Dear colleagues,

We are a small firm that builds talking figures to order for museums and education centres. A youth legal-education centre wants a life-size female android in an angel costume, with a touch console at its left hand, to greet visitors and answer questions. We expect to build 24 a year, each for a single client. Others will dress theirs differently, some in trousers, so the costume must come off without cutting.

She stands in one place, 1.5 to 1.9 m tall. Her head turns 50° each way, and nods and tilts 15°. Each arm rises 80° in front and 50° to the side, and bends. Eyes, lids and mouth move; a blink closes within 0.2 s. The hands carry nothing and stay below 1 m/s. Visitors will lean on her: take 200 N at mid-chest, 1.3 m up. The console needs a 16-inch screen, a card reader, speech in and out, and a front edge no higher than 850 mm.

Our platforms have M10 sockets, on 400 × 350 mm for the figure and 340 × 160 mm for the console. Everything, gestures included, stays within 1.6 × 1.2 m. The set weighs at most 75 kg and draws at most 500 W at 230 V, through an IEC C13 lead. No mains in the figure. An emergency stop must be in reach of the screen, and a power cut must never bring an arm down on the console.

It works indoors, eight hours a day, sixty greetings an hour, with a year between overhauls. A technician must reach the works of the face in 20 minutes without cutting or regluing.

Please aim for €12,000 to build. We have joinery, sewing, paint, casting benches, machine tools and sheet-metal equipment; firms nearby print plastics and metals, vacuum-form, laminate, mould, forge, cut gears and make circuit boards.

## Design

**What a leaning visitor asks of the stand**

The push sets the frame: 200 N × 1.3 m is 260 N m at the floor. A free-standing figure of about 36 kg on a plate 400 mm deep rights itself with only 36 × 9.81 × 0.2 = 71 N m. So the figure uses the platform's sockets. The base is a 450 × 400 × 10 mm steel plate of 14 kg.

A single 50 mm post would be simpler, and about 2.5 times as stiff fore and aft as two 30 mm legs. It cannot wear trousers, so there are two legs of 30 × 30 × 2 mm square tube, 140 mm apart. The weakest section is at the loom's hole, 86 mm above the floor, where about 1,130 mm³ of section modulus is left. Each leg sees 100 N × 1,214 mm there, or 107 MPa against 235. Above the hip one 40 mm tube is the spine. It carries a 5 mm folded shoulder beam and the electronics tray.

**What moves her**

Air cylinders would do the shoulder: 25 mm bore at 5 bar gives 245 N, or 4.9 N m on a 20 mm lever. But a compressor and valves would hiss beside a microphone. Strain-wave drives are stiffer, but cost several times as much as spur-geared bus servos. With €12,000 for the set, bus servos win. They have absolute encoders, so the figure knows its pose after a power cut. Fifteen servos drive fifteen axes.

**Arms beside a console**

I estimate the hand at 0.24 kg, 0.42 m out; the forearm at 0.25 kg, 0.30 m; the elbow servo at 0.165 kg, 0.21 m; and plates and padding at 0.2 kg, 0.12 m. Held level, that needs about 2.3 N m at the shoulder. The elbow's servo, rated 2 N m, would be overloaded there, so swing and lift each get one of 5 N m rated and 12 N m peak. The elbow needs about 0.7 N m and has 2. Rolling the hand takes about 0.05 N m and has 0.2.

The swing servo lies in the chest and the lift servo forms the top of the arm. Hanging the arm on the swing servo's horn would save a housing, but the servo's own bearings would then take the arm's tipping. So the arm gets a shaft of its own, which 60° of lift tips with 2.3 × sin 60° + 14 N × 0.048 m = 2.7 N m. Two 15 × 28 × 7 bearings, 19 mm apart, take this as about 140 N on the inner and 155 N on the outer. A hexagon sliding in a steel hub passes torque only, with 1 mm free each way, so the servo feels no thrust.

Brakes would add mass and cost at every joint. With the console close by her hand, limits in the controller could bar every pose from which the left arm would sink on to it. But a controller can fail, and the stop, pressed for that very reason, cuts the same power.

So the console stands where the left arm can't reach it in any pose, powered or not. From shoulder to elbow to fingertip the arm spans at most 224 + 289 = 513 mm. The desk's nearest corner, the upper one toward the figure, lies 432 mm outward of the shoulder, 226 mm in front of it and 254 mm below: √(432² + 226² + 254²) = 550 mm away. The 37 mm left over are three times her sway. With the console 180 mm further in and 80 mm further back, that corner would be only 386 mm away.

On the platform, the middle of the console's sockets is 663 mm to the left of the middle of the figure's and 472 mm in front of it. Their long side is turned 57° clockwise, seen from above.

The controller's limits stay as a second guard: the left arm swings and bends only when drawn in to 7° of lift, and lifts beyond its resting 17° only when almost straight.

**A neck that nods about one point**

Stacking a nod servo under a tilt servo puts the axes at least one case width, 28.5 mm, apart and fills the neck. I use a cross joint, with both axes meeting at 1,500 mm, and two servos in the head that push ball-ended rods on 22 mm cranks. Together they nod; against each other they tilt. A head of about 1.2 kg, centred some 80 mm up, needs 1.2 × 9.81 × 0.08 × sin 20° = 0.32 N m. One servo gives 0.8. Sleeved screws stop the cross 3° past each range.

Turning carries no weight, only friction and inertia, and has 1.5 N m through 30 and 60 teeth. The gears set the servo aside, so that two 5 mm leads can rise through the shaft's 12.5 mm bore.

**Works of the face**

Two 2 mm aluminium plates, 34 mm apart, carry five of the head's six servos. Eyes of 24 mm share a tilting cradle; its 13 g servo sits 24 mm behind the axis and asks about 3 mN m, against 50. Lids have their own servo, so a 45° blink at 400°/s takes 0.11 s. The jaw has a larger one through a 2:1 linkage, because it also pulls the lip.

**Skin and cloth that let go**

A glued face would be torn at every repair. This one is silicone, 2.5 mm thick and thicker at nose and lips, on six snap studs, and its hem is trapped by the rear skull cap. With the cap off, it folds down on the neck's skin like a hood.

Under the arm, a single layer of cloth is only 57 mm long between armhole and sleeve. At 60° of lift the straight distance is 106 mm. Two folded layers of stretch lining bring it to 170 mm. Zips in the side and sleeve seams, and hook-and-loop tape, let the costume off.

**The console is the mains box**

Its panels cover about 1.5 m². In 1.5 mm steel that is 18 kg, in 18 mm board about 20, so mass does not choose. An earthed metal case round the mains does. It is 430 × 300 mm, with a desk rising from 765 to 1,084 mm, and its hinged rear panel carries inlet, fan and speakers.

Only 24 V and a data line leave it. Two 1.5 mm² cores a pole carry up to 13.9 A along the floor and up a leg to the chest. Between console and hem the loom lies open for about 0.3 m; the tape that must hold it down isn't in the model yet. In the chest a board fuses each branch, and two converters make 12 and 6 V. Leads hang in loops at shoulder and elbow, clipped at the shoulder. The stop button sits on the side toward the figure, 780 mm up, and drops two power relays in series.

**Making two dozen a year**

No piece justifies a hard tool. Plates, panels and links are laser-cut; shafts, housings, forks and yokes are turned or milled from bar and block. Shells and face parts are sintered in PA12, which needs no draft. Holes for dowels come out small and are reamed. The torso shells, about 330 × 430 mm, need a supplier with a large bed. Only the skins and hands need moulds, and these serve every order. Wig, wings, fur, bows and crown are bought.

**Building and opening her**

Frame first, then loom, boards, swing drives and neck; then shells and gown, the built arms, and the head as one tested unit. Each torso shell comes off alone, through hollow posts that a long key reaches down. For the face, lift the wig, take off the cap and fold the face down; two screws then free the skull's front.

**Check against the brief**

- Height: met, 1.69 m. Floor: met, about 1.55 × 1.10 m with arms out. Desk edge: met, 765 mm. Screen, card reader, microphone and speakers: met. M10 patterns and mains inlet: met; the distance between the two patterns is to be confirmed.
- Head: met, 60° of turn, 20° of nod and tilt. Arms: met, 90° in front and 60° aside, but the left one only in the poses above. Eyes, lids and mouth: met, with a blink of 0.11 s.
- Hand speed: met under power, under 0.85 m/s of the 1 m/s allowed with shoulder, elbow and wrist all at full speed. How fast an arm sinks on its gears in a power cut isn't shown: it has to be measured, and above 1 m/s the shoulder needs a damper.
- Push: met in the steel frame, 107 MPa in the legs; the torso shell is to be tested. The legs are springy, and I expect about 12 mm of sway at the chest.
- Mass: estimated at 66 kg, to be weighed.
- Power: to be tested. With every servo at its peak, 13.9 A × 24 V + 7.7 A × 12 V = 426 W, or 484 W from the mains if the supplies are 88 % efficient.
- No mains in the figure: met, 24 V. Stop in reach: met; its circuit is to be tested.
- Power cut: met only with the sockets at the place given above, which isn't confirmed yet. In any pose the left arm then ends at least 37 mm short of the console, or 25 mm as she sways; the gap is to be measured on every platform.
- Costume off without cutting: met. Trousers will need padding on the bare leg tubes, and a zip along each leg, as her feet are bolted down.
- Face in 20 minutes: no cutting or regluing; the time is to be tested. A year between overhauls: to be tested, at about 144,000 greetings.
- Cost: not costed; bought parts and outside work have to be priced before release. Spur-geared servos, no brakes, no hard tools and bought trimmings serve it.

A sleeve brushes the bodice at the lowest lift, the throat's skin folds in a nod, and the head leans on its buffers when power is off. All three stay open until the year's test shows the wear. If it is too much, the lowest lift must rise above 5°, the nod shrink toward the 15° asked, or the buffers grow.

**Still open**

- The brief gives both patterns of sockets, but not how they lie from each other. The console is safe only at the place given above, so please confirm that the platforms can have its sockets there.
- With the console out of reach, the left arm could do without its limits. But raised about 70° in front at its resting 17° of lift, its sleeve's gusset runs some 1.9 cm³ into the fur trim on the shoulder. The right arm has no such limits and the same trim, so it presses into the fur too. How far the trim must be cut back on both shoulders has to be worked out; the model has it at full width.

design.py (build123d, millimetres) builds the pieces and their assembly, and ends with product, the parts list, where each made piece names the folder of its shop programs. Its other words: bodies: what moves as one, the first standing still; joins: how the copies of a body hold; joints: a tree, each at 0 in the pose drawn; loops: pins that close a linkage; couples: gears, screws, belts and cables; cables: drawn only; order: each copy with the way it comes from, and how far; show: about six seconds of the product at work; stands: false if it is held, hung or bolted down; mounted: what a wall, door or bench holds; slings: cloth or cord fast to two bodies; bends: pressed aside as the other moves; yearly: how many are made in a year; spec: the ratings, loads, sizes and flows of such a product; drives: what moves each axis; tools: tool points with their payload. Part 1 of 5:

FILE: design.py
"""Life-size female android exhibit robot in an angel costume, with its touch console. The figure faces -y; its left is +x."""

import math
from bisect import bisect
from collections import namedtuple
from functools import cache

from build123d import *


# ---------------------------------------------------------------- axes and pose
NECK_Z = 1500  # nod and tilt cross here, on the turn axis
SHOULDER_X, SHOULDER_Z = 215, 1338  # swing and lift cross here
UPPER_ARM, FOREARM = 224, 150
EYE_X, EYE_Y, EYE_Z, EYE_R = 31, -62, 72, 12  # from the neck's cross
JAW_Y, JAW_Z = -22, 37
TURNED, LIFTED, BENT, ROLLED = 15, 17, 38, 20  # as it stands: head, shoulders, elbows, wrists

# ---------------------------------------------------------------- skin and costume
CLOTH, SEAM_Y, WAIST_Z, NECKLINE_Z, ARMHOLE_X, HEM_Z = 1.5, -15, 1010, 1376, 168, 12
# height, half width, depth before the seam, depth behind it, fullness in front, fullness behind
TORSO = [(1010, 166, 143, 112, 3, 2.3), (1090, 162, 133, 112, 3, 2.4), (1185, 164, 133, 122, 3, 2.5), (1240, 166, 127, 127, 3, 2.6), (1295, 171, 104, 129, 2.9, 2.7),
         (1338, 176, 90, 125, 2.7, 2.7), (1376, 174, 70, 115, 2.5, 2.6), (1398, 160, 50, 104, 2.3, 2.4), (1416, 128, 34, 93, 2.1, 2.2), (1430, 88, 24, 82, 2, 2), (1442, 56, 16, 70, 2, 2)]
SKIRT = [(12, 346, 330, 345, 2, 2), (130, 340, 322, 335, 2, 2), (365, 318, 296, 300, 2, 2), (620, 278, 252, 242, 2.1, 2), (740, 252, 227, 207, 2.2, 2),
         (850, 222, 198, 172, 2.4, 2.1), (945, 192, 170, 138, 2.7, 2.2), TORSO[0]]
BODICE_ROWS = [WAIST_Z, 1045, 1085, 1125, 1165, 1200, 1232, 1260, 1285, 1307, 1326, 1342, 1356, 1367, NECKLINE_Z]
FOLDS, FOLD_DEPTH = 15, 13
SHOULDER_BALL, SLEEVE_ANGLES, STRAP_X = 56, range(225, 585, 9), 74
MITRE, GUSSET = (90 - LIFTED) / 2, 90  # the angle of the seam between the sleeve and its head; how far down the arm its gusset reaches
LINING = 0.5  # stretch lining, folded in two layers inside each sleeve head and gusset: the pleats treble their length, and open as the arm rises
UPPER_SLEEVE = [(0, 56), (40, 56), (110, 55), (170, 55), (200, 57), (UPPER_ARM, 51.5), (240, 47)]  # down the arm, radius
FORE_SLEEVE = [(0, 50, 39, 50), (32, 50, 39, 48), (90, 48, 43, 45), (128, 44, 42, 42), (158, 44, 42, 42)]  # down the forearm, half width, depth in front, depth behind
CUFF_AT, CUFF_R, CUFF_WIDTH, GATHER_AT = 158, 74, 60, 42
FUR = [(20, 975, 14, 6), (24, 1005, 44, 17), (54, 1055, 31, 20), (75, 1140, 29, 21), (92, 1230, 33, 22), (116, 1300, 40, 22), (138, 1350, 48, 21)]  # x, z on the bodice, half width, half height
FUR_SHOULDER = [(154, -60, 1394, 60, 19), (163, -14, 1416, 70, 18), (158, 36, 1415, 64, 17), (146, 78, 1396, 46, 14), (138, 98, 1368, 16, 6)]  # x, y, z, half width, half height
BOWS = [(1295, 104), (1188, 80), (1098, 72)]  # height, width
RUFFLE_AT, RUFFLE_TOP, RUFFLE_FOOT = 42, (985, -22), (20, 100)  # degrees from the middle; the lace's outer edge: z, and how far beside that line
RUFFLE_WIDTH, LACE_WIDTH, PLEAT = 100, 36, 62
COLLAR_R, COLLAR_ROLL, COLLAR_STEP = 62.5, 8, 9  # between its two rolls; a roll's radius; how far the lower lies out and down from the upper
NECK_R, SKIN, SKULL = 47, 2.5, 2
NECK_HEM, NECK_LAP, TIE_Z, TIE = -106, 3, -99, (4.8, 1.3)  # the neck's skin: its lower edge, its lap inside the face, and the tie that holds it
SKULL_FOOT, HEM_DEEP, HEM_LAP, SQUEEZE = 24, 6.5, 3.5, 0.4  # the face's hem lies round the skull's rim, so deep under the skin, and laps inside; the cap squeezes it
NAPE_TOP, NAPE_BAND, NAPE_T, NAPE_BOSS, NAPE_SCREWS = 22, (6, 16), 4, (8, 7), (25, 90, 155)  # the neck skin's rear lip, and the strip that clamps it in the cap
# height from the neck's cross, half width, front, back, widest at, fullness in front
HEAD = [(-26, 7, -66, -52, -58, 2), (-24.5, 14, -73, -40, -53, 2), (-20, 23, -78, -22, -42, 1.9), (-12, 35, -80, 6, -24, 1.8), (0, 49, -80, 42, -6, 1.8), (14, 59, -83, 63, 0, 1.95),
        (30, 67, -82, 77, 2, 2.2), (50, 71, -79, 88, 3, 2.5), (72, 72, -77, 95, 4, 2.7), (92, 72, -80, 97, 5, 2.6), (115, 70, -78, 93, 6, 2.4), (138, 60, -66, 80, 6, 2.2),
        (155, 44, -47, 60, 6, 2.1), (165, 25, -23, 37, 7, 2), (169, 8, -2, 16, 7, 2)]
NOSE = [(30, 0, 8), (34, 3, 8), (38, 10.5, 8.5), (42.5, 14, 8.5), (48, 12.5, 7.5), (58, 7.5, 6.5), (70, 2.5, 6.5), (82, 0.4, 8), (90, 0, 8)]  # height, stands out, half width
MOUTH_Z, MOUTH_WIDTH, MOUTH_OPEN, EYE_WIDTH, EYE_OPEN = 16, 38, 2, 27, (5.6, 5.4)
# height from the neck's cross, middle x and y, half width, half depth, twist back toward the shoulders
HAIR = [(-185, -66, 168, 96, 7, 15), (-150, -56, 160, 140, 26, 15), (-95, -40, 128, 146, 54, 15), (-50, -28, 88, 130, 86, 12), (-10, -19, 62, 114, 106, 8), (40, -10, 38, 100, 120, 3),
        (85, -5, 25, 91, 116, 0), (120, -2, 21, 86, 110, 0), (150, 0, 21, 78, 99, 0), (172, 0, 21, 60, 79, 0), (186, 0, 21, 34, 46, 0), (191, 0, 21, 8, 11, 0)]
FRINGE = [(2, 136), (-6, 104), (-19, 78), (-42, 62), (-80, 53), (-150, 50)], [(2, 136), (26, 120), (48, 94), (61, 64), (76, 49), (150, 48)]  # x, z from the parting outward
CROWN_Z, CROWN_TILT, CROWN_SIZE, FLOWERS = 163, -5, (72, 92), 12
RIBBON = [(-62, 84, 156), (-82, 98, 118), (-104, 112, 50), (-132, 128, -20), (-172, 158, -90), (-214, 182, -150)]
RIBBON_BOW = (-76, 90, 132), (-2, 0, 1), (0, -1, 0)  # its place, the way it faces, and across it
WING_ROOT, WING_SWEEP = (56, 133), 19
WING = [(0, 1210), (0, 1280), (80, 1306), (160, 1306), (205, 1280), (246, 1228), (292, 1146), (322, 1070), (318, 960), (290, 890), (215, 815), (160, 850), (105, 980), (70, 1110)]
# a row of feathers: first root, last root, count, length, fan
FEATHERS = [((170, 935), (290, 1010), 5, 185, (12, 10)), ((122, 1055), (308, 1100), 6, 165, (2, 10)), ((96, 1150), (268, 1165), 6, 140, (0, 20)), ((84, 1225), (228, 1240), 5, 115, (0, 28)), ((80, 1292), (186, 1284), 4, 95, (4, 36))]
# finger: across the palm, spread, root, tip, radius
FINGERS = [(-24, -4, 62, 130, 8), (-8, -1, 62, 133, 8.2), (8.5, 2, 62, 128, 7.7), (23.5, 5, 58, 114, 6.8)]
PALM = [(-14, 24, 18.5), (2, 24, 17.5), (20, 29, 15.5), (42, 34.5, 13.5), (64, 35.5, 11), (75, 33, 9.2), (80, 26, 4)]  # from the wrist, half width, half thickness
THUMB = [(12, -13, 7.5), (25, -23, 12.5), (42, -35, 11.5), (58, -43, 9.6), (74, -47, 8.6), (84, -48, 7), (89, -48, 2.5)]  # from the wrist, across, radius
HAND_DROOP = 0.3

HAND_CORE = [(-10, 15, 12), (4, 16, 11.5), (20, 20, 9.5), (36, 24, 7.5), (52, 26, 6), (66, 25, 3.5)]  # from the wrist, half width, half thickness
HOOP_Z, HOOP_Y, HOOP_R, HOOP = 130, -8, 317, (2, 12)
SNAPS, SNAP = [(24, -67, 112), (38, -63, 40)], (5, 6.8)  # the skin's studs, each side: where they catch behind the skull; stem and head
CHIN_SNAP = (12, -67, -2)  # and behind the jaw, which pulls the lower lip by them

# ---------------------------------------------------------------- servos
# case width, length and depth; axis from the near end; horn diameter, height, bolt circle and thread; case thread and its places on front and back;
# the horn's centring boss; how deep the idler's boss takes a shoulder screw
Servo = namedtuple("Servo", "wide long deep axis horn high circle horn_m case_m holes pilot sunk")
LARGE = Servo(40, 66, 44, 20, 31, 6, 24, 3, 3, [(s * 15.5, y) for s in (-1, 1) for y in (-23, -41)], 10, 3)
MEDIUM = Servo(34, 58, 40, 14, 26, 6, 20, 3, 3, [(s * 13, y) for s in (-1, 1) for y in (-24, -40)], 8, 5.5)
SMALL = Servo(28.5, 46.5, 34, 11.25, 20, 4, 15, 2, 2.5, [(s * 11, y) for s in (-1, 1) for y in (-12, -32)], 8, 0)
MINI = Servo(20, 34, 26, 10, 19, 4, 15, 2, 2, [(s * 7, y) for s in (-1, 1) for y in (-15, -21)], 6, 0)
PILOT_HIGH = 1.5  # each boss is h7 and enters a reamed or broached hole, which centres the piece on its servo
LARGE_SIDE_HOLES = [(y, z) for y in (-13, 13) for z in (-30, -40)]
# case length, width, height above and below the ears; length over the ears; axis from the near end; horn's face and reach; ear holes, in their eyelets; pin radii; spline and collar;
# the centre screw's thread and flange
Hobby = namedtuple("Hobby", "long wide up down ears axis face reach holes hole pins spline collar screw")
MICRO = Hobby(22.8, 12.2, 6.8, 15.9, 32.3, 6.1, 13.8, 21, [(-19.2, 0), (8.6, 0)], 2.1, (14, 18), 4.8, 11.6, (2.5, 6))
STANDARD = Hobby(40.4, 20, 10, 26.7, 54.5, 10.1, 15.4, 19, [(x, y) for x in (-34.85, 14.65) for y in (-5, 5)], 3.4, (15,), 5.9, 13, (3, 7.5))
EAR, HORN_SCREW = 2.5, (5, 1.5)  # the centre screw's length, and its head's height
HORN_HUB, HORN_WEB, SPLINE_LONG = 4, 1, 6  # that screw clamps the horn's web on the spline's end

# ---------------------------------------------------------------- stand and torso frame
BASE, ANCHORS = (450, 400, 10), (400, 350)
LEG_X, LEG_Y, LEG, TUBE_WALL, LOOM_HOLE_Z = 70, 15, 30, 2, 70
FLANGE, FLANGE_T, FLANGE_HOLES = 80, 6, 60
HIP_Z, HIP_T, SPINE, SPINE_Y = 900, 8, 40, 56
DECK_Z, BEAM_T, BEAM_X, BEAM_HALF, BEAM_FOOT = 1388, 5, 126, 38, 1272
TRAY_T, TRAY_ARMS, POST_X, BOSS_X, SHELL = 4, (1060, 1255), 80, 102, 2.2
POST_D, POST_FOOT, RIB = 14, 8, 3
TRAY_Y = SPINE_Y - SPINE / 2 - TRAY_T
BOARD, BOARD_HOLES, BOARD_Z, BOARD_GAP, BOARD_CORNER = (120, 90, 1.6), (108, 78), 1188, 10, 3
BOARD_PLUGS = {"supply": (0, -36), "line": (-14, -36), "12 V": (-34, -6), "6 V": (36, -6), "right shoulder": (-52, -6), "left shoulder": (52, -6),
               "right forearm": (-43, 35), "left forearm": (43, 35), "neck": (-29, 35), "turn": (29, 35), "face": (6, 35)}
CONVERTER, CONVERTER_X, CONVERTER_Z, CONVERTER_EARS = (44, 46, 20), 36, 1088, 56
SOCKET_AT, SOCKET_T, SOCKET_FOOT = (140, 100, 40), 2, 34
WING_Y, BRACKET_T, WING_BOSS = 120, 5, 12
SPAR_T, SPAR_Z, SPAR_HIGH, SPAR_LONG, SPAR_FOOT = 3, 1245, (56, 20), 190, 3  # a spar's height at root and tip, its length from the bend, and where its foot begins
WING_SCREWS = [(16, SPAR_Z + s * 18) for s in (-1, 1)]
WING_PADS = [(x, z) for x in (-30, 30) for z in (1208, 1282)]
CLIP_BAND, CLIP_REACH, LOOM_D, LEAD_D = 1.2, 8, 7, 5  # nylon P-clips: the screw stands so far from the cable; an arm's clip takes both its leads
LOOM_CLIP, ARM_CLIP = (-5, 1060), (20, 1294)

# ---------------------------------------------------------------- arm; turned pieces are rows of (diameter, from, to)
# Swing and wrist shafts are located endwise by their bearings. Each is driven by a hexagon that slides in a hub on the servo's horn, with 0.7 or more free each way.
RING_PLAY = 0.1  # behind a circlip
# Each shaft's near bearing is pressed on before it goes into its housing; the rest of the shaft slides through the far bearing.
SWING_PRESS, WRIST_PRESS, RING_SLIP = 0.012, 0.007, 0.005  # the upper limits of k6, j6 and g6
SWING_HOUSING, SWING_BORE = [(36, 0, BEAM_T), (70, BEAM_T, 10), (38, 10, 46)], [(33, 0, 14.5), (28, 14.5, 44), (24, 44, 46)]
SWING_HUB = [(LARGE.horn, LARGE.high, 11), (18, 11, 15.5)]
SWING_SHAFT = [(9.8, 8.5, 9.5), (12, 9.5, 16.5), (18, 16.5, 18), (15 + SWING_PRESS, 18, 25), (15 - RING_SLIP, 26, 47), (14, 47, 57), (11.8, 57, 58.5)]
YOKE_HEX, HEX_PLAY = 12, 0.04  # an end screw clamps the yoke on the hexagon's shoulder
END_WASHER = (6.4, 18, 1.6)  # ISO 7093 M6
SWING_BEARINGS, SWING_SCREWS = (18, 37), [(x, y) for x in (-25, 25) for y in (-15, 15)]
YOKE_BACK, YOKE_BASE, YOKE_TIP, YOKE_HIGH, CHEEK, CAP_SCREW_Y = -42, 12, 14, 26, 5, 14
YOKE_IN, YOKE_MID = LARGE.deep / 2 + LARGE.high, YOKE_BACK + YOKE_BASE / 2
YOKE_IDLER = YOKE_IN + 2.5  # the idler's cheek stands off, so that the servo slides in with its horn's boss
CAP_R, CAP_SEAT, SEAT_688, LEAD_IN = 53, 5, 15.99, 0.5  # the 688 bearings are pressed in, M7, with retaining compound
CAP_END, CAP_MOUTH = YOKE_BACK - 2, 56  # the cap's opening toward the chest has a square rim, 1.4 thick
BEARING_FLANGE, IDLER_LONG = (18, 1.1), 12  # an idler's F688 stops on its flange and floats on the screw's shoulder, 0.4 under the head
ARM_PLATE_T, ARM_PLATE_WIDE, PAD_T, UPPER_PADS, FORE_PADS = 3, 40, 12, (96, 150), (52, 70)
LEADS_Y, PLATE_CLIP_Z, ARM_WAY = 27, -84, 90  # both leads run behind the lift servo, in a clip under the yoke and one on the inner arm plate; the shell's opening
LEADS_SCREW_Y = LEADS_Y - LEAD_D - CLIP_REACH
FORE_IN = MEDIUM.deep / 2 + MEDIUM.high
WRIST_AT, WRIST_LONG, WRIST_ROOM, WRIST_SCREWS = 84, 34, (21, 14.1), (10, 27)  # from the elbow; the others from the wrist servo's face
WRIST_BEARINGS = WRIST_ROOM[1] - BEARING_FLANGE[1], WRIST_LONG + BEARING_FLANGE[1] - 5  # two F688, each with its flange on one end of the seat
WRIST_HUB, WRIST_SHAFT = [(20, MINI.high, 7), (10.4, 7, 10.8)], [(7.2, 6.5, 11.5), (10.4, 11.5, 13), (8 + WRIST_PRESS, 13, 18), (8 - RING_SLIP, 19, 58)]
WRIST_PLAY, HUB_TOP, CROSS_SCREW_Z = 0.08, 29, 22

# ---------------------------------------------------------------- neck
NECK_HOUSING, NECK_BORE = [(36, -3, 0), (60, 0, 6), (40, 6, 64)], [(28, -3, 2), (32, 2, 64)]  # from the deck
NECK_SLIP = 0.007  # the upper limit of g6: the shaft slides through both bearings once they are in their housing
NECK_SHAFT, NECK_WAY = [(20 - NECK_SLIP, -32, 59), (22, 59, 66), (34, 66, 80), (15, 80, 83)], 12.5
# the shell under the neck's skin, from the cross: height, half width and depth behind, depth in front, where the chin needs room; it ends below the skull's reach
NECK_SHELL, SHELL_SCREW_Z, SHELL_SEAT = [(NECK_HEM, NECK_R - SKIN, NECK_R - SKIN), (-68, NECK_R - SKIN, NECK_R - SKIN), (-44, 41.5, 29), (-33, 41.5, 29)], -39, 21
NECK_BEARINGS, NECK_CIRCLE, FORK_SCREWS = (2, 52), 50, 17
MODULE, WHEEL_TEETH, PINION_TEETH, TOOTH_WIDTH, BACKLASH = 1, 60, 30, 7, 0.15
WHEEL = [(62, -28, -21), (32, -21, -5), (23.5, -5, 2)]
KEY, KEY_Z, KEY_FLOOR, KEYWAY_TOP = (4, 16), -14, 7.5, 11.8  # DIN 6885 A, of a section that leaves the hollow shaft a wall; a set screw bears on it
STOP_ANGLE, STOP_SLEEVE, STOP_PIN, STOP_PIN_R = 80, (9, 12), (5, 20), 23  # two sleeved screws meet a dowel in the wheel 4 degrees past each end of the range
TURN_Y, TURN_POSTS, TURN_POST, TURN_PLATE_T = -MODULE * (WHEEL_TEETH + PINION_TEETH) / 2, (46, -26), 25, 2
CROSS, CROSS_T, FORK_IN, FORK_OUT = 26, 12, 14.1, 18.9
NECK_FORK_Y, NECK_FORK_Z, HEAD_FORK_Z, HEAD_FORK_SCREWS = (-14, 27), (-32, -24, 7.5), (-7.5, 22, 31), 12
LEAN, BUFFER, BUFFER_AT, BUFFER_CHEEK = 20, (7, 5), 6, (11, 8)  # nod and tilt each way; sleeved screws in both forks meet the cross 3 degrees past that
BUFFER_Z = ((CROSS_T + BUFFER[0]) / 2 + BUFFER_AT * math.sin(math.radians(LEAN + 3))) / math.cos(math.radians(LEAN + 3))
SLEEVE_GRIP = 0.5  # the bore of each stop's sleeve is so much under its screw
FORK_LEDGE, FORK_SCREW_Z, FORK_PLAY, FORK_TROUGH = 24, 27.5, 0.05, 14  # the head's plates slide down on to two ledges; the trough takes the front servo's lead
ROD_Y, CRANK_Z, CRANK_T, BALL_STANDS = 22, 72, 3, 6
ROD_ROOM, ROD_ROOM_TOP, FORK_CORNER = 6, 36, 5.5  # as the head leans back and aside, a rod's lower socket passes the fork's cut corner and enters a notch in the plate

# ---------------------------------------------------------------- head, from the neck's cross
PLATE_IN, PLATE_T, SPACER = SMALL.deep / 2, 2, 10
EYE_BAY = -25  # the plates' edge behind the eyes, beyond the pan servo's sweep
ROD_NOTCH = [(ROD_Y - ROD_ROOM, FORK_LEDGE), (ROD_Y - ROD_ROOM, ROD_ROOM_TOP), (ROD_Y + ROD_ROOM, ROD_ROOM_TOP), (ROD_Y + 2 * ROD_ROOM, 29)]
HEAD_PLATE = [(-20, FORK_LEDGE), *ROD_NOTCH, (62, 39), (75, 52), (75, 68), (66, 90), (66, 132), (50, 150), (-26, 150), (-41, 144), (-50, 126), (-50, 108), (EYE_BAY, 108), (EYE_BAY, 45), (-49, 45), (-49, 30)]
SPACERS, CARRIER_SCREWS = [(JAW_Y, JAW_Z), (-33, 138), (44, 142), (68, 60)], [(-43, 37), (-34, 37)]
NECK_SERVO_Y = (0, 2 * ROD_Y)
EYE_LEVER, EYE_CRANK = MICRO.pins
EYE_LINK, TILT_LEAN, LID_LEAN, LID_CRANK = 55, 30, 68, 120  # the links lean back from upright; the lid's crank stands so far from straight ahead
PAN, PAN_Y, CRADLE_T, LID_GAP, LID_T, LID_EDGE, LID_BACK = 30, 24, 5, 0.8, 1.2, 24, 112
LID_HUB, CRADLE_EAR, POST, EYE_BOSS = 10, (10.3, 13.3), (13.6, 18.4), 9  # from the middle; the length of an eye's bearing
TILT_PIN, EYE_PIN, PIN_PRESS, PIN_PLAY = (3, 36), (2, 20), 0.03, 0.07  # every hole for these dowels is reamed after sintering
LID_SEAT, LID_PAD, LID_SCREW_X = 10, 3, 5  # the lids are screwed on their hub, and set round the eyes by the play in their holes
JAW_LEVER, JAW_LINK, JAW_X, LINK_T, LINK_PLAY = 30, 85, 27, 1.5, 0.2
JAW_SEAT = 13.4  # wider than the sintering's scatter of 0.3: both 624 bearings are bedded in epoxy, in line on a 4 mm rod
HEAD_BOARD, HEAD_BOARD_AT, HEAD_BOARD_HOLES, HEAD_CLIP = (48, 28, 1.6), (45, 105), [(-16, -9), (16, -9)], (50, 50)  # outside the left plate
FACE_PLUGS = {"tilt": -16.8, "lids": -5.6, "pan": 5.6, "jaw": 16.8}  # along its upper edge
TEETH_FRONT, TEETH_HIGH, NOSE_SCREW_Z = -74, 6.5, 34

# ---------------------------------------------------------------- console, from the middle of its front foot
CONSOLE_AT, CONSOLE_TURN, CONSOLE_WIDE, CONSOLE_DEEP, CONSOLE_FRONT, CONSOLE_BACK = (512, -570), -57, 430, 300, 765, 1084  # out of the left arm's reach in any pose
SHEET, RETURN, FLOOR_T, TOP_LIP = 1.5, 22, 6, 1040
EDGE_BREAK = 0.3  # ground on the panels' cut edges where a hand meets them, before they are welded and coated
REAR_GAP, LIP_STRIP = 1, (382, 16)  # a strip behind the lip backs the rear panel's top edge and shuts the joint
SLOPE = math.degrees(math.atan2(CONSOLE_BACK - CONSOLE_FRONT, CONSOLE_DEEP))
WINDOW, LIT, WINDOW_Z, RECESS, PANE_T = (296, 622), (278, 592), 401, 10, 5
PANE, PANE_STUDS, LIGHT_BOX = (360, 660), (320, 560), 50
PANE_SLEEVE, PANE_HOLE = (12, 8, 17), 13.5  # steel sleeves take the studs' pull past the acrylic, which foam washers hold
BEVEL = (WINDOW[0] - LIT[0]) / 2  # of the recess, at 45 degrees
SCREEN, SCREEN_S, SCREEN_STUDS = (330, 240), 272, (356, 220)  # places on the slope are across it and up it
READER, READER_AT, READER_STUDS, BUTTONS, MICROPHONE_AT = (26, 44), (0, 44), 46, {"reset": (78, 45), "start": (116, 45), "halt": (154, 45)}, (44, 57)
LOOM_OUT, STOP_AT = (240, 34), (150, 780)  # on the left side: from the front, above the floor
EQUIPMENT_T, SPEAKER_GAP, MAINS_CLIPS = 2, 5, [(118, 155), (95, 265)]
# on the equipment plate: across, height, size, screw pattern, thread, and how deep a screw may enter
UNITS = {"motor supply": (-37, 190, (215, 115, 30), (150, 50), 4, 4), "logic supply": (-50, 330, (129, 97, 30), (105, 77), 3, 2), "computer": (-10, 560, (180, 150, 45), (100, 100), 4, 4),
         "amplifier": (73, 420, (90, 64, 24), (70, 44), 3, 4), "safety relay": (-55, 432, (100, 45, 75), (84, 30), 3, 4),
         **{f"relay: {use}": (x, 335, (50, 70, 45), (34, 54), 3, 4) for use, x in (("first", 140), ("second", 54))}}
REAR_SCREWS, INLET_AT, FAN_AT, SPEAKERS = (60, 520, 990), (130, 90), (0, 800), [(-120, 800), (120, 800)]
HINGE, HINGE_PIN, HINGE_RING, HINGES_Z = (10, 50), (6, 18), 1, (160, 900)  # the rear panel is a door: it hangs on two bullet hinges and is screwed shut on the other side
DOOR_CLIPS, SIGNAL_CLIP = {"mains": (170, 200), "signal": (170, 690)}, (165, 520)  # every lead to the door has a loop that lets it open 110 degrees
LED_BARS, LED_PITCH, LED_BAR, LED_FEED_Z = 6, 54, (12, 580, 4), 116  # the pitch is 1.1 times the bars' distance from the pane
EARTH_AT, PANEL_EARTH_AT = (150, 230), (90, 200)


# ================================================================ modelling aids
X, Y, Z = Vector(1, 0, 0), Vector(0, 1, 0), Vector(0, 0, 1)
UP = (Align.CENTER, Align.CENTER, Align.MIN)
DOWN = (Align.CENTER, Align.CENTER, Align.MAX)
CUT = Mode.SUBTRACT
BOTH = (-1, 1)


def sin(degrees):
    return math.sin(math.radians(degrees))


def cos(degrees):
    return math.cos(math.radians(degrees))


def steps(first, last, count):
    return [first + (last - first) * k / (count - 1) for k in range(count)]


def bell(*offsets):
    return math.exp(-sum(v * v for v in offsets))


def ramp(v, start, end):
    t = min(max((v - start) / (end - start), 0), 1)
    return t * t * (3 - 2 * t)


def between(rows, at):
    """The row at a place between the given ones, on curves that never overshoot them."""
    k = min(max(bisect([r[0] for r in rows], at) - 1, 0), len(rows) - 2)
    a, b = rows[k], rows[k + 1]
    h = b[0] - a[0]
    t = (at - a[0]) / h

    def slope(j, i):
        p, q = [(rows[m + 1][i] - rows[m][i]) / (rows[m + 1][0] - rows[m][0]) for m in (max(j - 1, 0), min(j, len(rows) - 2))]
        return 2 * p * q / (p + q) if p * q > 0 else 0

    return [(1 + 2 * t) * (1 - t) ** 2 * a[i] + t * (1 - t) ** 2 * h * slope(k, i) + t * t * (3 - 2 * t) * b[i] + t * t * (t - 1) * h * slope(k + 1, i) for i in range(1, len(a))]


def oval(angle, wide, deep, full=2):
    """A point of an outline that is an ellipse at fullness 2 and squarer above."""
    r = (abs(cos(angle)) ** full + abs(sin(angle)) ** full) ** (-1 / full)
    return wide * r * cos(angle), deep * r * sin(angle)


def curve(points, closed=False):
    return Edge.make_spline([Vector(p) for p in points], periodic=closed, parameters=list(range(len(points) + closed)))


def lofted(rings):
    """A smooth solid through closed rings of points."""
    return Solid.make_loft([Wire([curve(ring, True)]) for ring in rings])


def strand(rings):
    """The same for a long piece that winds: each ring is an upper and a lower half."""
    half = len(rings[0]) // 2
    return Solid.make_loft([Wire([curve(ring[:half + 1]), curve(ring[half:] + ring[:1])]) for ring in rings])


def panel(outer, inner):
    """A sheet between two sets of open rows of points."""
    return Solid.make_loft([Wire([curve(a), Edge.make_line(a[-1], b[-1]), curve(b[::-1]), Edge.make_line(b[0], a[0])]) for a, b in zip(outer, inner)])


def brick(xs, ys, zs, mode=Mode.ADD):
    with Locations([tuple(sum(v) / 2 for v in (xs, ys, zs))]):
        Box(*(abs(v[1] - v[0]) for v in (xs, ys, zs)), mode=mode)


def peg(at, along, d, length, mode=Mode.ADD):
    with Locations(Plane(origin=at, z_dir=along)):
        Cylinder(d / 2, length, align=UP, mode=mode)


def tuft(a, b):
    """The uneven pile of fur and lace, from -1 to 1."""
    return math.sin(2.4 * a * a + 5.1 * b + 1.7 * a * b + 0.9 * b * b)


def grid(wide, high, x=0, y=0):
    return [(x + i * wide / 2, y + j * high / 2) for i in BOTH for j in BOTH]


def ring_of(circle, count=4, start=45):
    return [(circle / 2 * cos(start + 360 * k / count), circle / 2 * sin(start + 360 * k / count)) for k in range(count)]


def mirrored(part, plane=Plane.YZ):
    with BuildPart() as other:
        add(part.mirror(plane))
    return other.part


PITCH = {2: 0.4, 2.5: 0.45, 3: 0.5, 4: 0.7, 5: 0.8, 6: 1, 8: 1.25}
# kind: "drill", "ream", "seat" (reamed, with a lead-in), "tap" (through), "blind" (tapped so deep, and drilled two pitches more) or "sunk" (for an M3 countersunk head)
Hole = namedtuple("Hole", "at along d depth kind", defaults=["drill"])


def drilled(holes):
    for at, along, d, depth, kind in holes:
        peg(at, along, d, depth, CUT)
        with Locations(Plane(origin=at, z_dir=along)):
            if kind == "blind":
                core, floor = d - PITCH[d], depth + 2 * PITCH[d]
                Cylinder(core / 2, floor, align=UP, mode=CUT)
                with Locations((0, 0, floor)):
                    Cone(core / 2, 0, 0.3 * core, align=UP, mode=CUT)
            if kind == "sunk":
                Cone(3.4, d / 2, 3.4 - d / 2, align=UP, mode=CUT)
            if kind == "seat":
                Cone(d / 2 + LEAD_IN, d / 2, LEAD_IN, align=UP, mode=CUT)


def stepped(rows, inward):
    """The outline (radius, z) of rows of (diameter, from, to), with a chamfer on each edge that stands out."""
    points = []
    for k, (d, start, end) in enumerate(rows):
        c = 0.3 if end - start < 4 or d < 12 else 0.5
        for z, way, other in ((start, 1, k - 1), (end, -1, k + 1)):
            step = (d - rows[other][0]) * inward if 0 <= other < len(rows) else 9
            points += [(d / 2 - c * inward, z), (d / 2, z + c * way)][::way] if step > 1.5 else [(d / 2, z)]
    return points


def turned(outside, inside=()):
    with BuildSketch(Plane.XZ, mode=Mode.PRIVATE) as section:
        Polygon(*stepped(outside, 1), *(stepped(inside, -1)[::-1] if inside else [(0, outside[-1][2]), (0, outside[0][1])]), align=None)
    revolve(section.sketch, axis=Axis.Z)


def groove(small, large, start, wide):
    with BuildSketch(Plane.XZ, mode=Mode.PRIVATE) as section:
        with Locations((small / 2, start)):
            Rectangle((large - small) / 2, wide, align=Align.MIN)
    revolve(section.sketch, axis=Axis.Z, mode=CUT)


def rounded(points, radius):
    Polygon(*(points if sum(a[0] * b[1] - a[1] * b[0] for a, b in zip(points, points[1:] + points[:1])) > 0 else points[::-1]), align=None)
    fillet(vertices(), radius)


def pierced(spots, d):
    with Locations(*spots):
        Circle(d / 2, mode=CUT)


def folded(line, thick):
    """The section of a sheet whose outer face runs along the line, turning left; the inner radius is one thickness."""
    points = [Vector(p) for p in line]
    left = [Z.cross(b - a).normalized() for a, b in zip(points, points[1:])]
    inner = [p + (a + b) * (thick / (1 + a.dot(b))) for p, a, b in zip(points, left[:1] + left, left + left[-1:])]
    Polygon(*((p.X, p.Y) for p in points + inner[::-1]), align=None)
    for corners, radius in ((points, 2 * thick), (inner, thick)):
        fillet([v for v in vertices() if any((Vector(v) - p).length < 0.01 for p in corners[1:-1])], radius)


# ================================================================ gown
def gown_point(rows, z, angle, inset=0):
    """A point of the bodice or skirt; angle 0 is the left seam, -90 the middle of the front."""
    wide, front, back, full_front, full_back = between(rows, z)
    lean = [math.hypot(1, (q - p) / 2) for p, q in zip(between(rows, z - 1), between(rows, z + 1))] if rows is TORSO and z > WAIST_Z else (1, 1, 1)
    fold = FOLD_DEPTH * ramp(z, WAIST_Z, 150) ** 0.7 * (0.7 * cos(FOLDS * (angle + 90) + 180) + 0.3 * cos(7 * (angle + 90))) * ramp(abs(sin(angle)), 0, 0.2)
    deep, full, steep = (front, full_front, lean[1]) if sin(angle) < 0 else (back, full_back, lean[2])
    x, y = oval(angle, wide + fold - inset * lean[0], deep + fold - inset * steep, full)
    return Vector(x, SEAM_Y + y, z)


def gown_front(rows, beside, z, turn=0):
    """Where the gown lies at height z, so far beside a line that points `turn` degrees to the left of straight ahead."""
    low, high = turn - 170, turn - 10
    for _ in range(42):
        middle = (low + high) / 2
        low, high = (middle, high) if gown_point(rows, z, middle).dot(Vector(cos(turn), sin(turn), 0)) < beside else (low, middle)
    return gown_point(rows, z, low)


def gown_rows(part, side, inset):
    rows, heights, count = (SKIRT, steps(HEM_Z, WAIST_Z, 14), 61) if part == "skirt" else (TORSO, BODICE_ROWS, 31)
    return [[gown_point(rows, z, side * a, inset) for a in steps(0, 180, count)] for z in heights]


def make_skirt(side):
    with BuildPart() as skirt:
        add(panel(gown_rows("skirt", side, 0), gown_rows("skirt", side, CLOTH)))
    return skirt.part


def make_skirt_front():
    return make_skirt(-1)


def make_skirt_back():
    return make_skirt(1)


BUTTONHOLES = [Hole((x, WING_Y, z), -Y, WING_BOSS + 1, 16) for x, z in WING_PADS]  # for the wings' bosses


def make_bodice(side):
    with BuildPart() as bodice:
        add(panel(gown_rows("bodice", side, 0), gown_rows("bodice", side, CLOTH)))
        for s in BOTH:
            brick((s * ARMHOLE_X, s * 200), (-200, 200), (WAIST_Z + 100, NECKLINE_Z + 10), CUT)
        drilled(BUTTONHOLES * (side > 0))
    return bodice.part


def make_bodice_front():
    return make_bodice(-1)


def make_bodice_back():
    return make_bodice(1)


def dome(radius):
    """Rings over a round end, from its crown down."""
    return [[(*oval(a, radius * cos(up), radius * cos(up)), radius * sin(up)) for a in SLEEVE_ANGLES] for up in (87, 79, 69, 58, 47, 36, 24, 12)]


@cache
def upper_sleeve_form(inset):
    """From the shoulder's centre: the sleeve's head, creases above the elbow, and the gathered end."""
    rings = dome(SHOULDER_BALL - inset)
    for s in steps(0, UPPER_ARM * 1.05, 22):
        crease = lambda a: 2 * ramp(s, 90, 160) * ramp(s, UPPER_ARM - 10, UPPER_ARM - 40) * (1 + sin(7.5 * s + 110 * cos(a)))
        rings.append([(*oval(a, *2 * [between(UPPER_SLEEVE, s)[0] + crease(a) - inset]), -s) for a in SLEEVE_ANGLES])
    return lofted(rings)


@cache
def fore_sleeve_form(inset):
    """From the elbow: its round point, a gathered band, then the lace down to the cuff."""
    rings = [[(x, y * (FORE_SLEEVE[0][2] - inset) / (FORE_SLEEVE[0][3] - inset) if y < 0 else y, z) for x, y, z in ring] for ring in dome(FORE_SLEEVE[0][1] - inset)]
    for k, s in enumerate(steps(0, CUFF_AT * 16 / 15, 17)):
        wide, front, back = between(FORE_SLEEVE, min(s, CUFF_AT))
        lace = lambda j, a: 0.7 * ramp(s, 30, 55) * ramp(s, CUFF_AT - 25, CUFF_AT - 45) * tuft(j, k) * abs(sin(a)) + bell((s - GATHER_AT) / 8) * (4 + cos(10 * a)) - inset
        rings.append([(*oval(a, wide + lace(j, a), (front if sin(a) < 0 else back) + lace(j, a)), -s) for j, a in enumerate(SLEEVE_ANGLES)])
    return lofted(rings)


def make_sleeve(form, *room):
    with BuildPart() as sleeve:
        add(form(0))
        brick(*room, Mode.INTERSECT)
        add(form(CLOTH), mode=CUT)
    return sleeve.part


def make_upper_sleeve_outer():
    return make_sleeve(upper_sleeve_form, (0, 80), (-80, 80), (-UPPER_ARM, 80))


def make_upper_sleeve_inner():
    return make_sleeve(upper_sleeve_form, (-80, 0), (-80, 80), (-UPPER_ARM, -GUSSET))


def gusset_ends(angle):
    """Where it meets the inner sleeve and the sleeve's head, along the arm; angle 90 is toward the body."""
    return -GUSSET, (CLOTH / 2 - SHOULDER_BALL) * sin(angle) * sin(MITRE) / cos(MITRE)


GUSSET_ANGLES = steps(0, 180, 46)


def pleat_radii(layer):
    """Layer 0 is the satin, 1 the pleat's return and 2 its underlay."""
    inner = SHOULDER_BALL - CLOTH - layer * LINING
    return inner + (LINING if layer else CLOTH), inner


def make_gusset(layer):
    rows = [[[(-r * sin(a), r * cos(a), z) for z in gusset_ends(a)] for a in GUSSET_ANGLES] for r in pleat_radii(layer)]
    with BuildPart() as gusset:
        add(panel(*rows))
    return gusset.part


def make_sleeve_gusset():
    """Its upper edge is sewn to the sleeve's head, its lower edge to the return."""
    return make_gusset(0)


def make_gusset_return():
    return make_gusset(1)


def make_gusset_underlay():
    """Its upper edge is sewn to the return, its lower edge to the sleeve."""
    return make_gusset(2)


def sleeve_head_ends(angle):
    """Where it meets the bodice and the sleeve, along the swing axis from the shoulder's centre; angle 0 is under the arm, 90 in front."""
    y, z = (CLOTH / 2 - SHOULDER_BALL) * sin(angle), (CLOTH / 2 - SHOULDER_BALL) * cos(angle)
    wide, front, back, full_front, full_back = between(TORSO, SHOULDER_Z + z)
    deep, full = (front, full_front) if y < SEAM_Y else (back, full_back)
    lean = MITRE if z < 0 else -LIFTED
    return min(wide * (1 - (abs(y - SEAM_Y) / deep) ** full) ** (1 / full), ARMHOLE_X - CLOTH) - SHOULDER_X, z * sin(lean) / cos(lean)


HEAD_ANGLES = steps(0.5, 359.5, 91)


def shoulder_pleat_ends(angle):
    return ARMHOLE_X - CLOTH - SHOULDER_X, sleeve_head_ends(angle)[1]


def make_shoulder_tube(ends, layer):
    rows = [[[(x, -r * sin(a), -r * cos(a)) for x in ends(a)] for a in HEAD_ANGLES] for r in pleat_radii(layer)]
    with BuildPart() as tube:
        add(panel(*rows))
    return tube.part


def make_shoulder_underlay():
    """Its inner edge is sewn into the armhole, its outer edge to the return."""
    return make_shoulder_tube(shoulder_pleat_ends, 2)


def make_shoulder_return():
    return make_shoulder_tube(shoulder_pleat_ends, 1)


@cache
def make_sleeve_head_left():
    """A tube of stretch satin that shuts shoulder and armpit. Its inner edge is sewn to the return and only lies on the bodice; its outer edge is sewn to sleeve and gusset."""
    return make_shoulder_tube(sleeve_head_ends, 0)


def make_sleeve_head_right():
    return mirrored(make_sleeve_head_left())


@cache
def make_shoulder_strap_left():
    """From the front's square neckline over the shoulder to the back's."""
    with BuildPart() as strap:
        add(torso_form(0))
        brick((STRAP_X, 200), (-200, 200), (NECKLINE_Z, NECK_Z), Mode.INTERSECT)
        add(torso_form(CLOTH), mode=CUT)
    return strap.part


def make_shoulder_strap_right():
    return mirrored(make_shoulder_strap_left())


def make_fore_sleeve_back():
    return make_sleeve(fore_sleeve_form, (-80, 80), (0, 80), (-CUFF_AT, 80))


def make_fore_sleeve_front():
    return make_sleeve(fore_sleeve_form, (-80, 80), (-80, 0), (-CUFF_AT, 0))


def make_fur_cuff():
    with BuildPart() as cuff:
        rings = []
        for k, t in enumerate(steps(-80, 80, 11)):
            r = CUFF_R - 23 * (1 - cos(t))
            rings.append([(*oval(a, r + 3 * tuft(j, k), r + 3 * tuft(j, k)), CUFF_WIDTH / 2 * sin(t)) for j, a in enumerate(range(0, 360, 8))])
        add(lofted(rings))
        Cylinder(30, 2 * CUFF_WIDTH, mode=CUT)
        with BuildSketch(Plane.XY):
            Ellipse(*FORE_SLEEVE[-1][1:3])
        extrude(amount=CUFF_WIDTH, mode=CUT)
    return cuff.part


@cache
def make_fur_trim_left():
    """From the point of the waist up the bodice and over the shoulder."""
    spots = [(*(gown_front(TORSO, x, max(z, WAIST_Z)) + Vector(0, 0.3 * min(z - WAIST_Z, 0) - 0.75 * high, min(z - WAIST_Z, 0))), wide, high) for x, z, wide, high in FUR] + FUR_SHOULDER
    run = [0]
    for a, b in zip(spots, spots[1:]):
        run.append(run[-1] + math.dist(a[:3], b[:3]))
    rows, rings = [(s, *spot) for s, spot in zip(run, spots)], []
    for k, s in enumerate(steps(0, run[-1], 44)):
        *middle, wide, high = between(rows, s)
        along = Vector(between(rows, min(s + 30, run[-1]))[:3]) - Vector(between(rows, max(s - 30, 0))[:3])
        out = Vector(0, -along.Z, along.Y).normalized()
        fall = 0.55 * ramp(middle[0], 40, 120) - 0.25 * ramp(middle[2], 1360, 1410)
        pile = lambda j: 1 + 0.07 * tuft(j, k) * (0 < k < 43)
        ring = [Vector(middle) + ((X - out * fall) * (wide * cos(a)) + out * (high * sin(a))) * pile(j) for j, a in enumerate(range(0, 360, 15))]
        rings.append([(5 * math.log(1.1 + math.exp(p.X / 5)), p.Y, p.Z) for p in ring])  # pressed against its twin in the middle
    with BuildPart() as trim:
        add(strand(rings))
    return trim.part


def make_fur_trim_right():
    return mirrored(make_fur_trim_left())


def make_bow(width):
    """Two loops a side, two tails and a knot, standing on z = 0."""
    u = width / 2
    with BuildPart() as bow:
        for angle, length, high in ((36, 1.1, 14), (144, 1.1, 14), (-6, 0.95, 11), (186, 0.95, 11), (-54, 1.15, 7), (234, 1.15, 7)):
            way = Vector(cos(angle), sin(angle), 0)
            for at, wide, top in ((0.05, 0.08, 0.5), (0.4, 0.2, 0.95), (0.8, 0.31, 1), (1, 0.24 if high > 7 else 0.3, 0.35)):
                with BuildSketch(Plane(origin=way * (at * length * u), x_dir=Z.cross(way), z_dir=way)):
                    Polygon((-wide * u, 0), (wide * u, 0), (0.7 * wide * u, top * high), (0, 0.7 * top * high), (-0.7 * wide * u, top * high), align=None)
            loft(ruled=True)
        with BuildSketch(Plane.XZ):
            Polygon((0, 0), (10, 0), (10.5, 9), (8.5, 14), (4, 17), (0, 17), align=None)
        revolve(axis=Axis.Z)
        with Locations((0, 0, 16.5), *((x, y, 14.5) for x, y in ring_of(13, 7))):
            Sphere(2.4)  # beads
    return bow.part


def make_large_bow():
    return make_bow(BOWS[0][1])


def make_small_bow():
    return make_bow(BOWS[1][1])


@cache
def make_ruffle_left():
    """A band of beaded lace, and the gathered frill that falls from it toward the middle."""
    (top, top_beside), (foot, foot_beside) = RUFFLE_TOP, RUFFLE_FOOT
    out, inner = Vector(sin(RUFFLE_AT), -cos(RUFFLE_AT), 0), []
    for j, across in enumerate([*steps(0, LACE_WIDTH, 4), *steps(LACE_WIDTH + 16, LACE_WIDTH + RUFFLE_WIDTH, 5)]):
        free = ramp(across, LACE_WIDTH - 12, LACE_WIDTH + RUFFLE_WIDTH + 20)
        inner.append([])
        for k, t in enumerate(steps(0, 1, 84)):
            z = foot + (top - foot) * t
            stands = 1.5 * (1 + tuft(j, k)) * (0 < j < 3) + free * (17 + 11 * sin(360 * (z + 0.3 * across) / PLEAT + 70 * sin(1.3 * z))) * ramp(t, 1.08, 0.85)
            inner[-1].append(gown_front(SKIRT, foot_beside + (top_beside - foot_beside) * t - across * (1 - 0.5 * t), z, RUFFLE_AT) + out * stands)
    with BuildPart() as ruffle:
        add(panel([[p + out * 3 for p in row] for row in inner], inner))
    return ruffle.part


def make_ruffle_right():
    return mirrored(make_ruffle_left())


def shoulder_height(x, y):
    low, high = NECKLINE_Z, TORSO[-1][0]
    for _ in range(30):
        wide, front, back, full_front, full_back = between(TORSO, z := (low + high) / 2)
        deep, full = (front, full_front) if y < SEAM_Y else (back, full_back)
        low, high = (z, high) if (abs(x) / wide) ** full + (abs(y - SEAM_Y) / deep) ** full < 1 else (low, z)
    return low


def make_collar():
    """Two rolls of knitted polo neck that lie on chest, shoulders and back; its seam is at the nape."""
    rings = []
    for a in steps(90.5, 449.5, 33):
        out = Vector(cos(a), sin(a), 0)
        middle = out * COLLAR_R + Z * (shoulder_height(*oval(a, COLLAR_R, COLLAR_R)) + COLLAR_ROLL)
        rolls = [(middle + (Z - out) * (s * COLLAR_STEP / 2), 45 + 90 * s) for s in (1, -1)]
        rings.append([centre + (out * cos(way + t) + Z * sin(way + t)) * COLLAR_ROLL for centre, way in rolls for t in steps(-142, 142, 9)[:-1]])
    with BuildPart() as collar:
        add(strand(rings))
    return collar.part


def feather(length):
    with BuildPart() as vane:
        with BuildSketch(Plane.XZ):
            with BuildLine():
                rim = [(-5, 0), (5, 0), (20, -0.5 * length), (15, -0.85 * length), (0, -length), (-15, -0.85 * length), (-20, -0.5 * length)]
                Line(rim[0], rim[1])
                ThreePointArc(*rim[1:4])
                Polyline(rim[3], (5, 2 - length), (-5, 2 - length), rim[5])
                ThreePointArc(rim[5], rim[6], rim[0])
            make_face()
        extrude(amount=3, both=True)
    return vane.part


SPAR_Y = WING_Y + BRACKET_T
SPAR_BEND = WING_ROOT[0] - (WING_ROOT[1] - SPAR_Y - SPAR_T / 2 / cos(WING_SWEEP)) * cos(WING_SWEEP) / sin(WING_SWEEP)
SPAR_LINE = [(SPAR_FOOT, SPAR_Y), (SPAR_BEND, SPAR_Y), (SPAR_BEND + SPAR_LONG * cos(WING_SWEEP), SPAR_Y + SPAR_LONG * sin(WING_SWEEP))]


def make_wing_spar():
    """Screwed to the bracket; its blade lies in the middle of the wing. Turned over, it serves the other side."""
    (root, tip), blade = SPAR_HIGH, Plane(origin=(*SPAR_LINE[1], 0), x_dir=(cos(WING_SWEEP), sin(WING_SWEEP), 0), z_dir=(sin(WING_SWEEP), -cos(WING_SWEEP), 0))
    with BuildPart() as spar:
        with BuildSketch(Plane.XY.offset(-root / 2)):
            folded(SPAR_LINE, SPAR_T)
        extrude(amount=root)
        with BuildSketch(blade):
            for s in BOTH:
                Polygon(*[(20, s * root / 2), (SPAR_LONG, s * tip / 2), (SPAR_LONG, s * root / 2)][::s], align=None)
        extrude(amount=-SPAR_T, mode=CUT)
        drilled([Hole((x, SPAR_Y, z - SPAR_Z), Y, 4.5, SPAR_T) for x, z in WING_SCREWS])
    return spar.part


@cache
def make_wing_left():
    """Two layers of felt over wire, with the spar glued in between them and rows of feathers on both faces."""
    with BuildPart() as blade:
        with BuildSketch(Plane.XZ):
            Polygon(*WING[::-1], align=None)
        extrude(amount=6, both=True)
        for (x0, z0), (x1, z1), count, length, fan in FEATHERS:
            vane = feather(length)
            for s in BOTH:
                with Locations([Pos(x0 + (x1 - x0) * t, s * 2.2, z0 + (z1 - z0) * t + 7 * tuft(k, count)) * Rot(0, -fan[0] - (fan[1] - fan[0]) * t, 0) * Rot(s * (7 + k % 2 * 2.3), 0, s * 14)
                                for k, t in enumerate(steps(0, 1, count))]):
                    add(vane)
    with BuildPart() as wing:
        with Locations(Pos(*WING_ROOT, 0) * Rot(0, 0, WING_SWEEP)):
            add(blade.part)
        with Locations((0, 0, SPAR_Z)):
            add(make_wing_spar(), mode=CUT)
    return wing.part


def make_wing_right():
    return mirrored(make_wing_left())


# ================================================================ head, from the neck's cross
def face_relief(x, z, y, features):
    """The face's depth at x and z: sockets, cheeks and chin, and with features the lids, nose and lips too."""
    x = abs(x)
    y += 3.5 * bell((x - EYE_X) / 21, (z - EYE_Z - 1) / 12) + 2 * bell((x - 16) / 8, (z - EYE_Z) / 10) - 4 * bell((x - 36) / 19, (z - 41) / 19) - 2 * bell(x / 16, (z + 13) / 9)
    if features:
        lid = EYE_Y - (EYE_R + 4.2) + ((x - EYE_X) ** 2 / 36 + (z - EYE_Z) ** 2 / 30)
        y = -math.log(math.exp(-y) + math.exp(-lid))
        if NOSE[0][0] < z < NOSE[-1][0]:
            stands, half = between(NOSE, z)
            y -= stands * bell(x / half)
        y -= 4 * bell((x - 10.5) / 4.8, (z - 38.5) / 4.2)
        lips = bell((x / (MOUTH_WIDTH * 0.46)) ** 1.6)
        y -= lips * (5 * bell((z - MOUTH_Z - 4.2 + 1.2 * bell(x / 3) + x * x / 200) / 3.8) + 5.2 * bell((z - MOUTH_Z + 5.4 - x * x / 100) / 4.4))
    return y


def head_point(z, angle, features=False):
    wide, front, back, mid, full = between(HEAD, z)
    x, y = oval(angle, wide, mid - front, full) if sin(angle) < 0 else oval(angle, wide, back - mid, 2.2)
    return Vector(x, mid + y + (face_relief(x, z, mid + y, features) - mid - y) * ramp(y, -10, -35) if y < 0 else mid + y, z)


def under_skin(z, angle, inset, features=False):
    middle, size = (0, 5, 70), (72, 86, 98)
    return Vector([m + (v - m) * (1 - inset / s) for v, m, s in zip(head_point(z, angle, features), middle, size)])


@cache
def head_form(inset, features=False):
    """The whole head as one solid, so much under the skin."""
    face = steps(-9, 93, 42 if features else 16)
    heights = [-26, -25.3, -23.8, -21.5, -18.5, -15.5, -12.2, *face, 100, 108, 117, 127, 137, 146, 154, 160, 164.5, 167.5, 169]
    half = [*steps(0, 42, 20 if features else 9), 47, 53, 61, 70, 80, 92, 106, 122, 140, 160]
    angles = [180, *half[::-1], *(-a for a in half[1:])]
    return lofted([[under_skin(z, a - 90, inset, features) for a in angles] for z in heights])

def face_at(x, z):
    low, high = -180, 0
    for _ in range(42):
        low, high = ((low + high) / 2, high) if head_point(z, (low + high) / 2).X < x else (low, (low + high) / 2)
    return head_point(z, low, True)


def almond(x, z, wide, above, below, rise=0):
    a, b = Vector(x - wide / 2, -110, z - rise), Vector(x + wide / 2, -110, z + rise)
    rim = Wire([Edge.make_three_point_arc(a, (x, -110, z + above), b), Edge.make_three_point_arc(b, (x, -110, z - below), a)])
    return Solid.extrude(Face(rim), Y * 55)


def neck_way():
    return Solid.make_cylinder(NECK_R, 60, Plane(origin=(0, 0, -40), x_dir=Y, z_dir=Z))


def face_openings():
    """What the mould's core keeps free: the lips, parted by a slit with round corners, and the eyes with room for the lids."""
    with BuildPart() as mouth:
        with BuildSketch(Plane.XZ.offset(55)):
            with BuildLine(mode=Mode.PRIVATE) as smile:
                ThreePointArc(((MOUTH_OPEN - MOUTH_WIDTH) / 2, MOUTH_Z + 0.6), (0, MOUTH_Z - 0.2), ((MOUTH_WIDTH - MOUTH_OPEN) / 2, MOUTH_Z + 0.6))
            SlotArc(smile.edge(), MOUTH_OPEN)
        extrude(amount=55)
    return [mouth.solid(), *(almond(s * EYE_X, EYE_Z, EYE_WIDTH, *EYE_OPEN, s) for s in BOTH),
            *(Solid.make_sphere(EYE_R + LID_GAP + LID_T + 0.5).rotate(Axis.Z, 90).translate((s * EYE_X, EYE_Y, EYE_Z)) for s in BOTH)]


def skin_studs():
    stem, head = SNAP
    with BuildPart() as studs:
        for x, y, z in [(s * x, y, z) for s in BOTH for x, y, z in [*SNAPS, CHIN_SNAP]]:
            peg((x, y + 0.1, z), -Y, stem, y - face_at(abs(x), z).Y + SKIN)
            with Locations(Plane(origin=(x, y + 0.1, z), z_dir=Y)):
                Cylinder(head / 2, 1.5, align=UP)
                with Locations((0, 0, 1.5)):
                    Cone(head / 2, 2, 2.2, align=UP)
        add(head_form(SKIN / 2), mode=Mode.INTERSECT)
    return studs.solids()


@cache
def face_room():
    """The hollow behind the face, without the hem that hooks round the skull's rim."""
    with BuildPart() as hem:
        brick((-90, 90), (-SKIN - HEM_LAP, -1), (SKULL_FOOT, 180))
        add(head_form(SKIN + SKULL + 0.05), mode=Mode.INTERSECT)
        brick((-90, 90), (-SKIN, 0), (SKULL_FOOT, 180))
        add(head_form(HEM_DEEP), mode=CUT)
    with BuildPart() as room:
        add(head_form(SKIN))
        add(hem.part, mode=CUT)
    return room.part


def make_face_skin():
    """It holds on skull and jaw by its hem and studs alone. With the cap off it unhooks and folds down on the neck's skin like a hood."""
    with BuildPart() as skin:  # the studs are charged in Shore 40 A; stretch mesh is laid in behind them, in the hem and round the mouth
        add(head_form(0, True))
        brick((-90, 90), (0, 120), (-40, 180), CUT)
        add(face_room(), mode=CUT)
        add([neck_way(), *face_openings()], mode=CUT)
        add(skin_studs())
    return skin.part


def nape_point(z, bearing, inset):
    """A point under the back of the head that lies in a given direction from the neck's axis."""
    angle = bearing
    for _ in range(8):
        p = under_skin(z, angle, inset)
        angle += bearing - math.degrees(math.atan2(p.Y, p.X))
    return Vector(*oval(bearing, *2 * [math.hypot(p.X, p.Y)]), p.Z)


def nape_screws():
    """Where each boss of the nape strip meets the cap, and its way out."""
    z, spots = sum(NAPE_BAND) / 2, []
    for a in NAPE_SCREWS:
        out = (under_skin(z, a + 1, SKIN) - under_skin(z, a - 1, SKIN)).cross(under_skin(z + 1, a, SKIN) - under_skin(z - 1, a, SKIN)).normalized()
        spots.append((under_skin(z, a, SKIN) - out * 0.5, out))
    return spots


def neck_lip(inset):
    """What the head holds of the neck's skin, as a solid: a narrow lap in front, and a wide one at the nape."""
    with BuildPart() as lip:
        peg((0, 0, NAPE_TOP), -Z, 2 * (NECK_R + NECK_LAP), 60)
        brick((-90, 90), (1, 110), (-20, NAPE_TOP))
        add(head_form(inset), mode=Mode.INTERSECT)
    return lip.part


def nape_holes():
    return [Solid.make_cylinder(NAPE_BOSS[0] / 2, 3 * SKIN, Plane(origin=spot + out * SKIN, z_dir=-out)) for spot, out in nape_screws()]


def make_neck_skin():
    """One seamless sleeve, which stretches as the head nods and tilts. Its upper lip is bonded inside the face, and clamped inside the skull's cap."""
    with BuildPart() as neck:
        peg((0, 0, NECK_HEM), Z, 2 * NECK_R, NAPE_BAND[1] - NECK_HEM)
        add(neck_lip(SKIN))
        add(head_form(2 * SKIN), mode=CUT)
        peg((0, 0, NECK_HEM), Z, 2 * (NECK_R - SKIN), 200, CUT)
        add(nape_holes(), mode=CUT)
    return neck.part


def make_nape_strip():
    """The neck skin's lip is buttoned on its three bosses, which bear on the cap and so set the squeeze."""
    faces = [[[nape_point(z, a, 2 * SKIN - SQUEEZE + deep) for z in steps(*NAPE_BAND, 4)] for a in steps(6, 174, 15)] for deep in (0, NAPE_T)]
    with BuildPart() as strip:
        add(panel(*faces))
        for spot, out in nape_screws():
            peg(spot, -out, *NAPE_BOSS)
            drilled([Hole(spot, -out, 4, 4), Hole(spot, -out, 3.2, NAPE_BOSS[1])])
    return strip.part


def make_eyebrow_left():
    with BuildPart() as brow:
        rings = []
        for t in steps(0, 1, 9):
            x, z, half = 14 + 38 * t, EYE_Z + 15 + 5 * sin(150 * t), 0.6 + 1.5 * sin(30 + 150 * t)
            rings.append([(x, face_at(x, z + half * sin(a)).Y - 0.5 + 0.7 * cos(a), z + half * sin(a)) for a in range(0, 360, 45)])
        add(lofted(rings))
    return brow.part


def make_eyebrow_right():
    return mirrored(make_eyebrow_left())


def make_eyelash_left():
    with BuildPart() as lash:
        rings = []
        for t in steps(-1, 1, 9):
            x, z, long = EYE_X + EYE_WIDTH / 2 * t, EYE_Z + t + EYE_OPEN[0] * (1 - t * t) + 0.9, 1.2 + 1.3 * sin(80 + 70 * t)
            rings.append([(x, face_at(x, z).Y - (long - 0.2) + long * cos(a), z + 0.8 * sin(a) + 0.3 * long * (1 - cos(a))) for a in range(0, 360, 45)])
        add(lofted(rings))
    return lash.part


def make_eyelash_right():
    return mirrored(make_eyelash_left())


def make_wig():
    rings = []
    for z in (-185, -168, -146, -120, -92, -62, -32, -2, 28, 58, 86, 111, 133, 151, 165, 176, 184, 189, 191):
        x, y, wide, deep, twist = between(HAIR, z)
        ring = []
        for j, a in enumerate(range(90, 450, 5)):
            strand = 1 + (0.014 * (-1) ** j + 0.012 * tuft(j, 0)) * ramp(z, 195, 150)
            u, v = oval(a, wide * strand, deep * strand, 2.2)
            ring.append((x + u * cos(twist) + v * sin(twist), y - u * sin(twist) + v * cos(twist), z))
        rings.append(ring)
    with BuildPart() as wig:
        add(lofted(rings))
        # the cap, which drops over the head from above
        add(lofted([[(p.X, p.Y, z) for p in (head_point(max(z, 92), a) for a in range(90, 450, 15))] for z in (-100, -50, 0, 40, 70, 92, 108, 123, 137, 148, 157, 163, 167, 169)]), mode=CUT)
        for z, behind in ((47, -7), (-5, 50), (-125, 50)):
            with BuildSketch(Plane.XY.offset(z)):
                Polygon((-150, -130), (150, -130), (150, behind), (74, -8), (-74, -8), (-150, behind), align=None)
        loft(ruled=True, mode=CUT)
        with BuildSketch(Plane.XZ.offset(9)):
            with BuildLine():
                Spline(*FRINGE[0])
                Spline(*FRINGE[1])
                Polyline(FRINGE[0][-1], (-150, 20), (150, 20), FRINGE[1][-1])
            make_face()
        extrude(amount=130, mode=CUT)
        # it lies on the shoulders and the back
        with BuildSketch(Plane.YZ.rotated((0, 0, -TURNED))):
            Polygon((-150, -200), (134, -200), (134, -104), (108, -68), (84, -34), (20, -40), (-150, -48), align=None)
        extrude(amount=300, both=True, mode=CUT)
    return wig.part


CROWN = Pos(0, 21, CROWN_Z) * Rot(CROWN_TILT, 0, 0)


def crown_spot(angle):
    return CROWN * Pos(*oval(angle, *CROWN_SIZE, 2.2), 0) * Rot(0, 0, angle) * Rot(0, 50, 0) * Pos(0, 0, 2)


def make_garland():
    """The crown's wrapped wire with its leaves."""
    with BuildPart() as garland:
        with BuildSketch(Plane.XY.offset(-2.5)):
            for grow, mode in ((3, Mode.ADD), (-3, CUT)):
                add(Face(Wire([curve([(*oval(a, CROWN_SIZE[0] + grow, CROWN_SIZE[1] + grow, 2.2), 0) for a in range(0, 360, 15)], True)])), mode=mode)
        extrude(amount=5)
        for a in steps(15, 345, FLOWERS):
            for way in BOTH:
                with BuildSketch(Plane(Pos(*oval(a, *CROWN_SIZE, 2.2), 0) * Rot(0, 0, a) * Rot(0, 62 + 14 * way, 0) * Rot(0, 0, 22 * way))):
                    with Locations((-7, 0)):
                        Ellipse(11, 4.5)
                extrude(amount=1, both=True)
    return garland.part
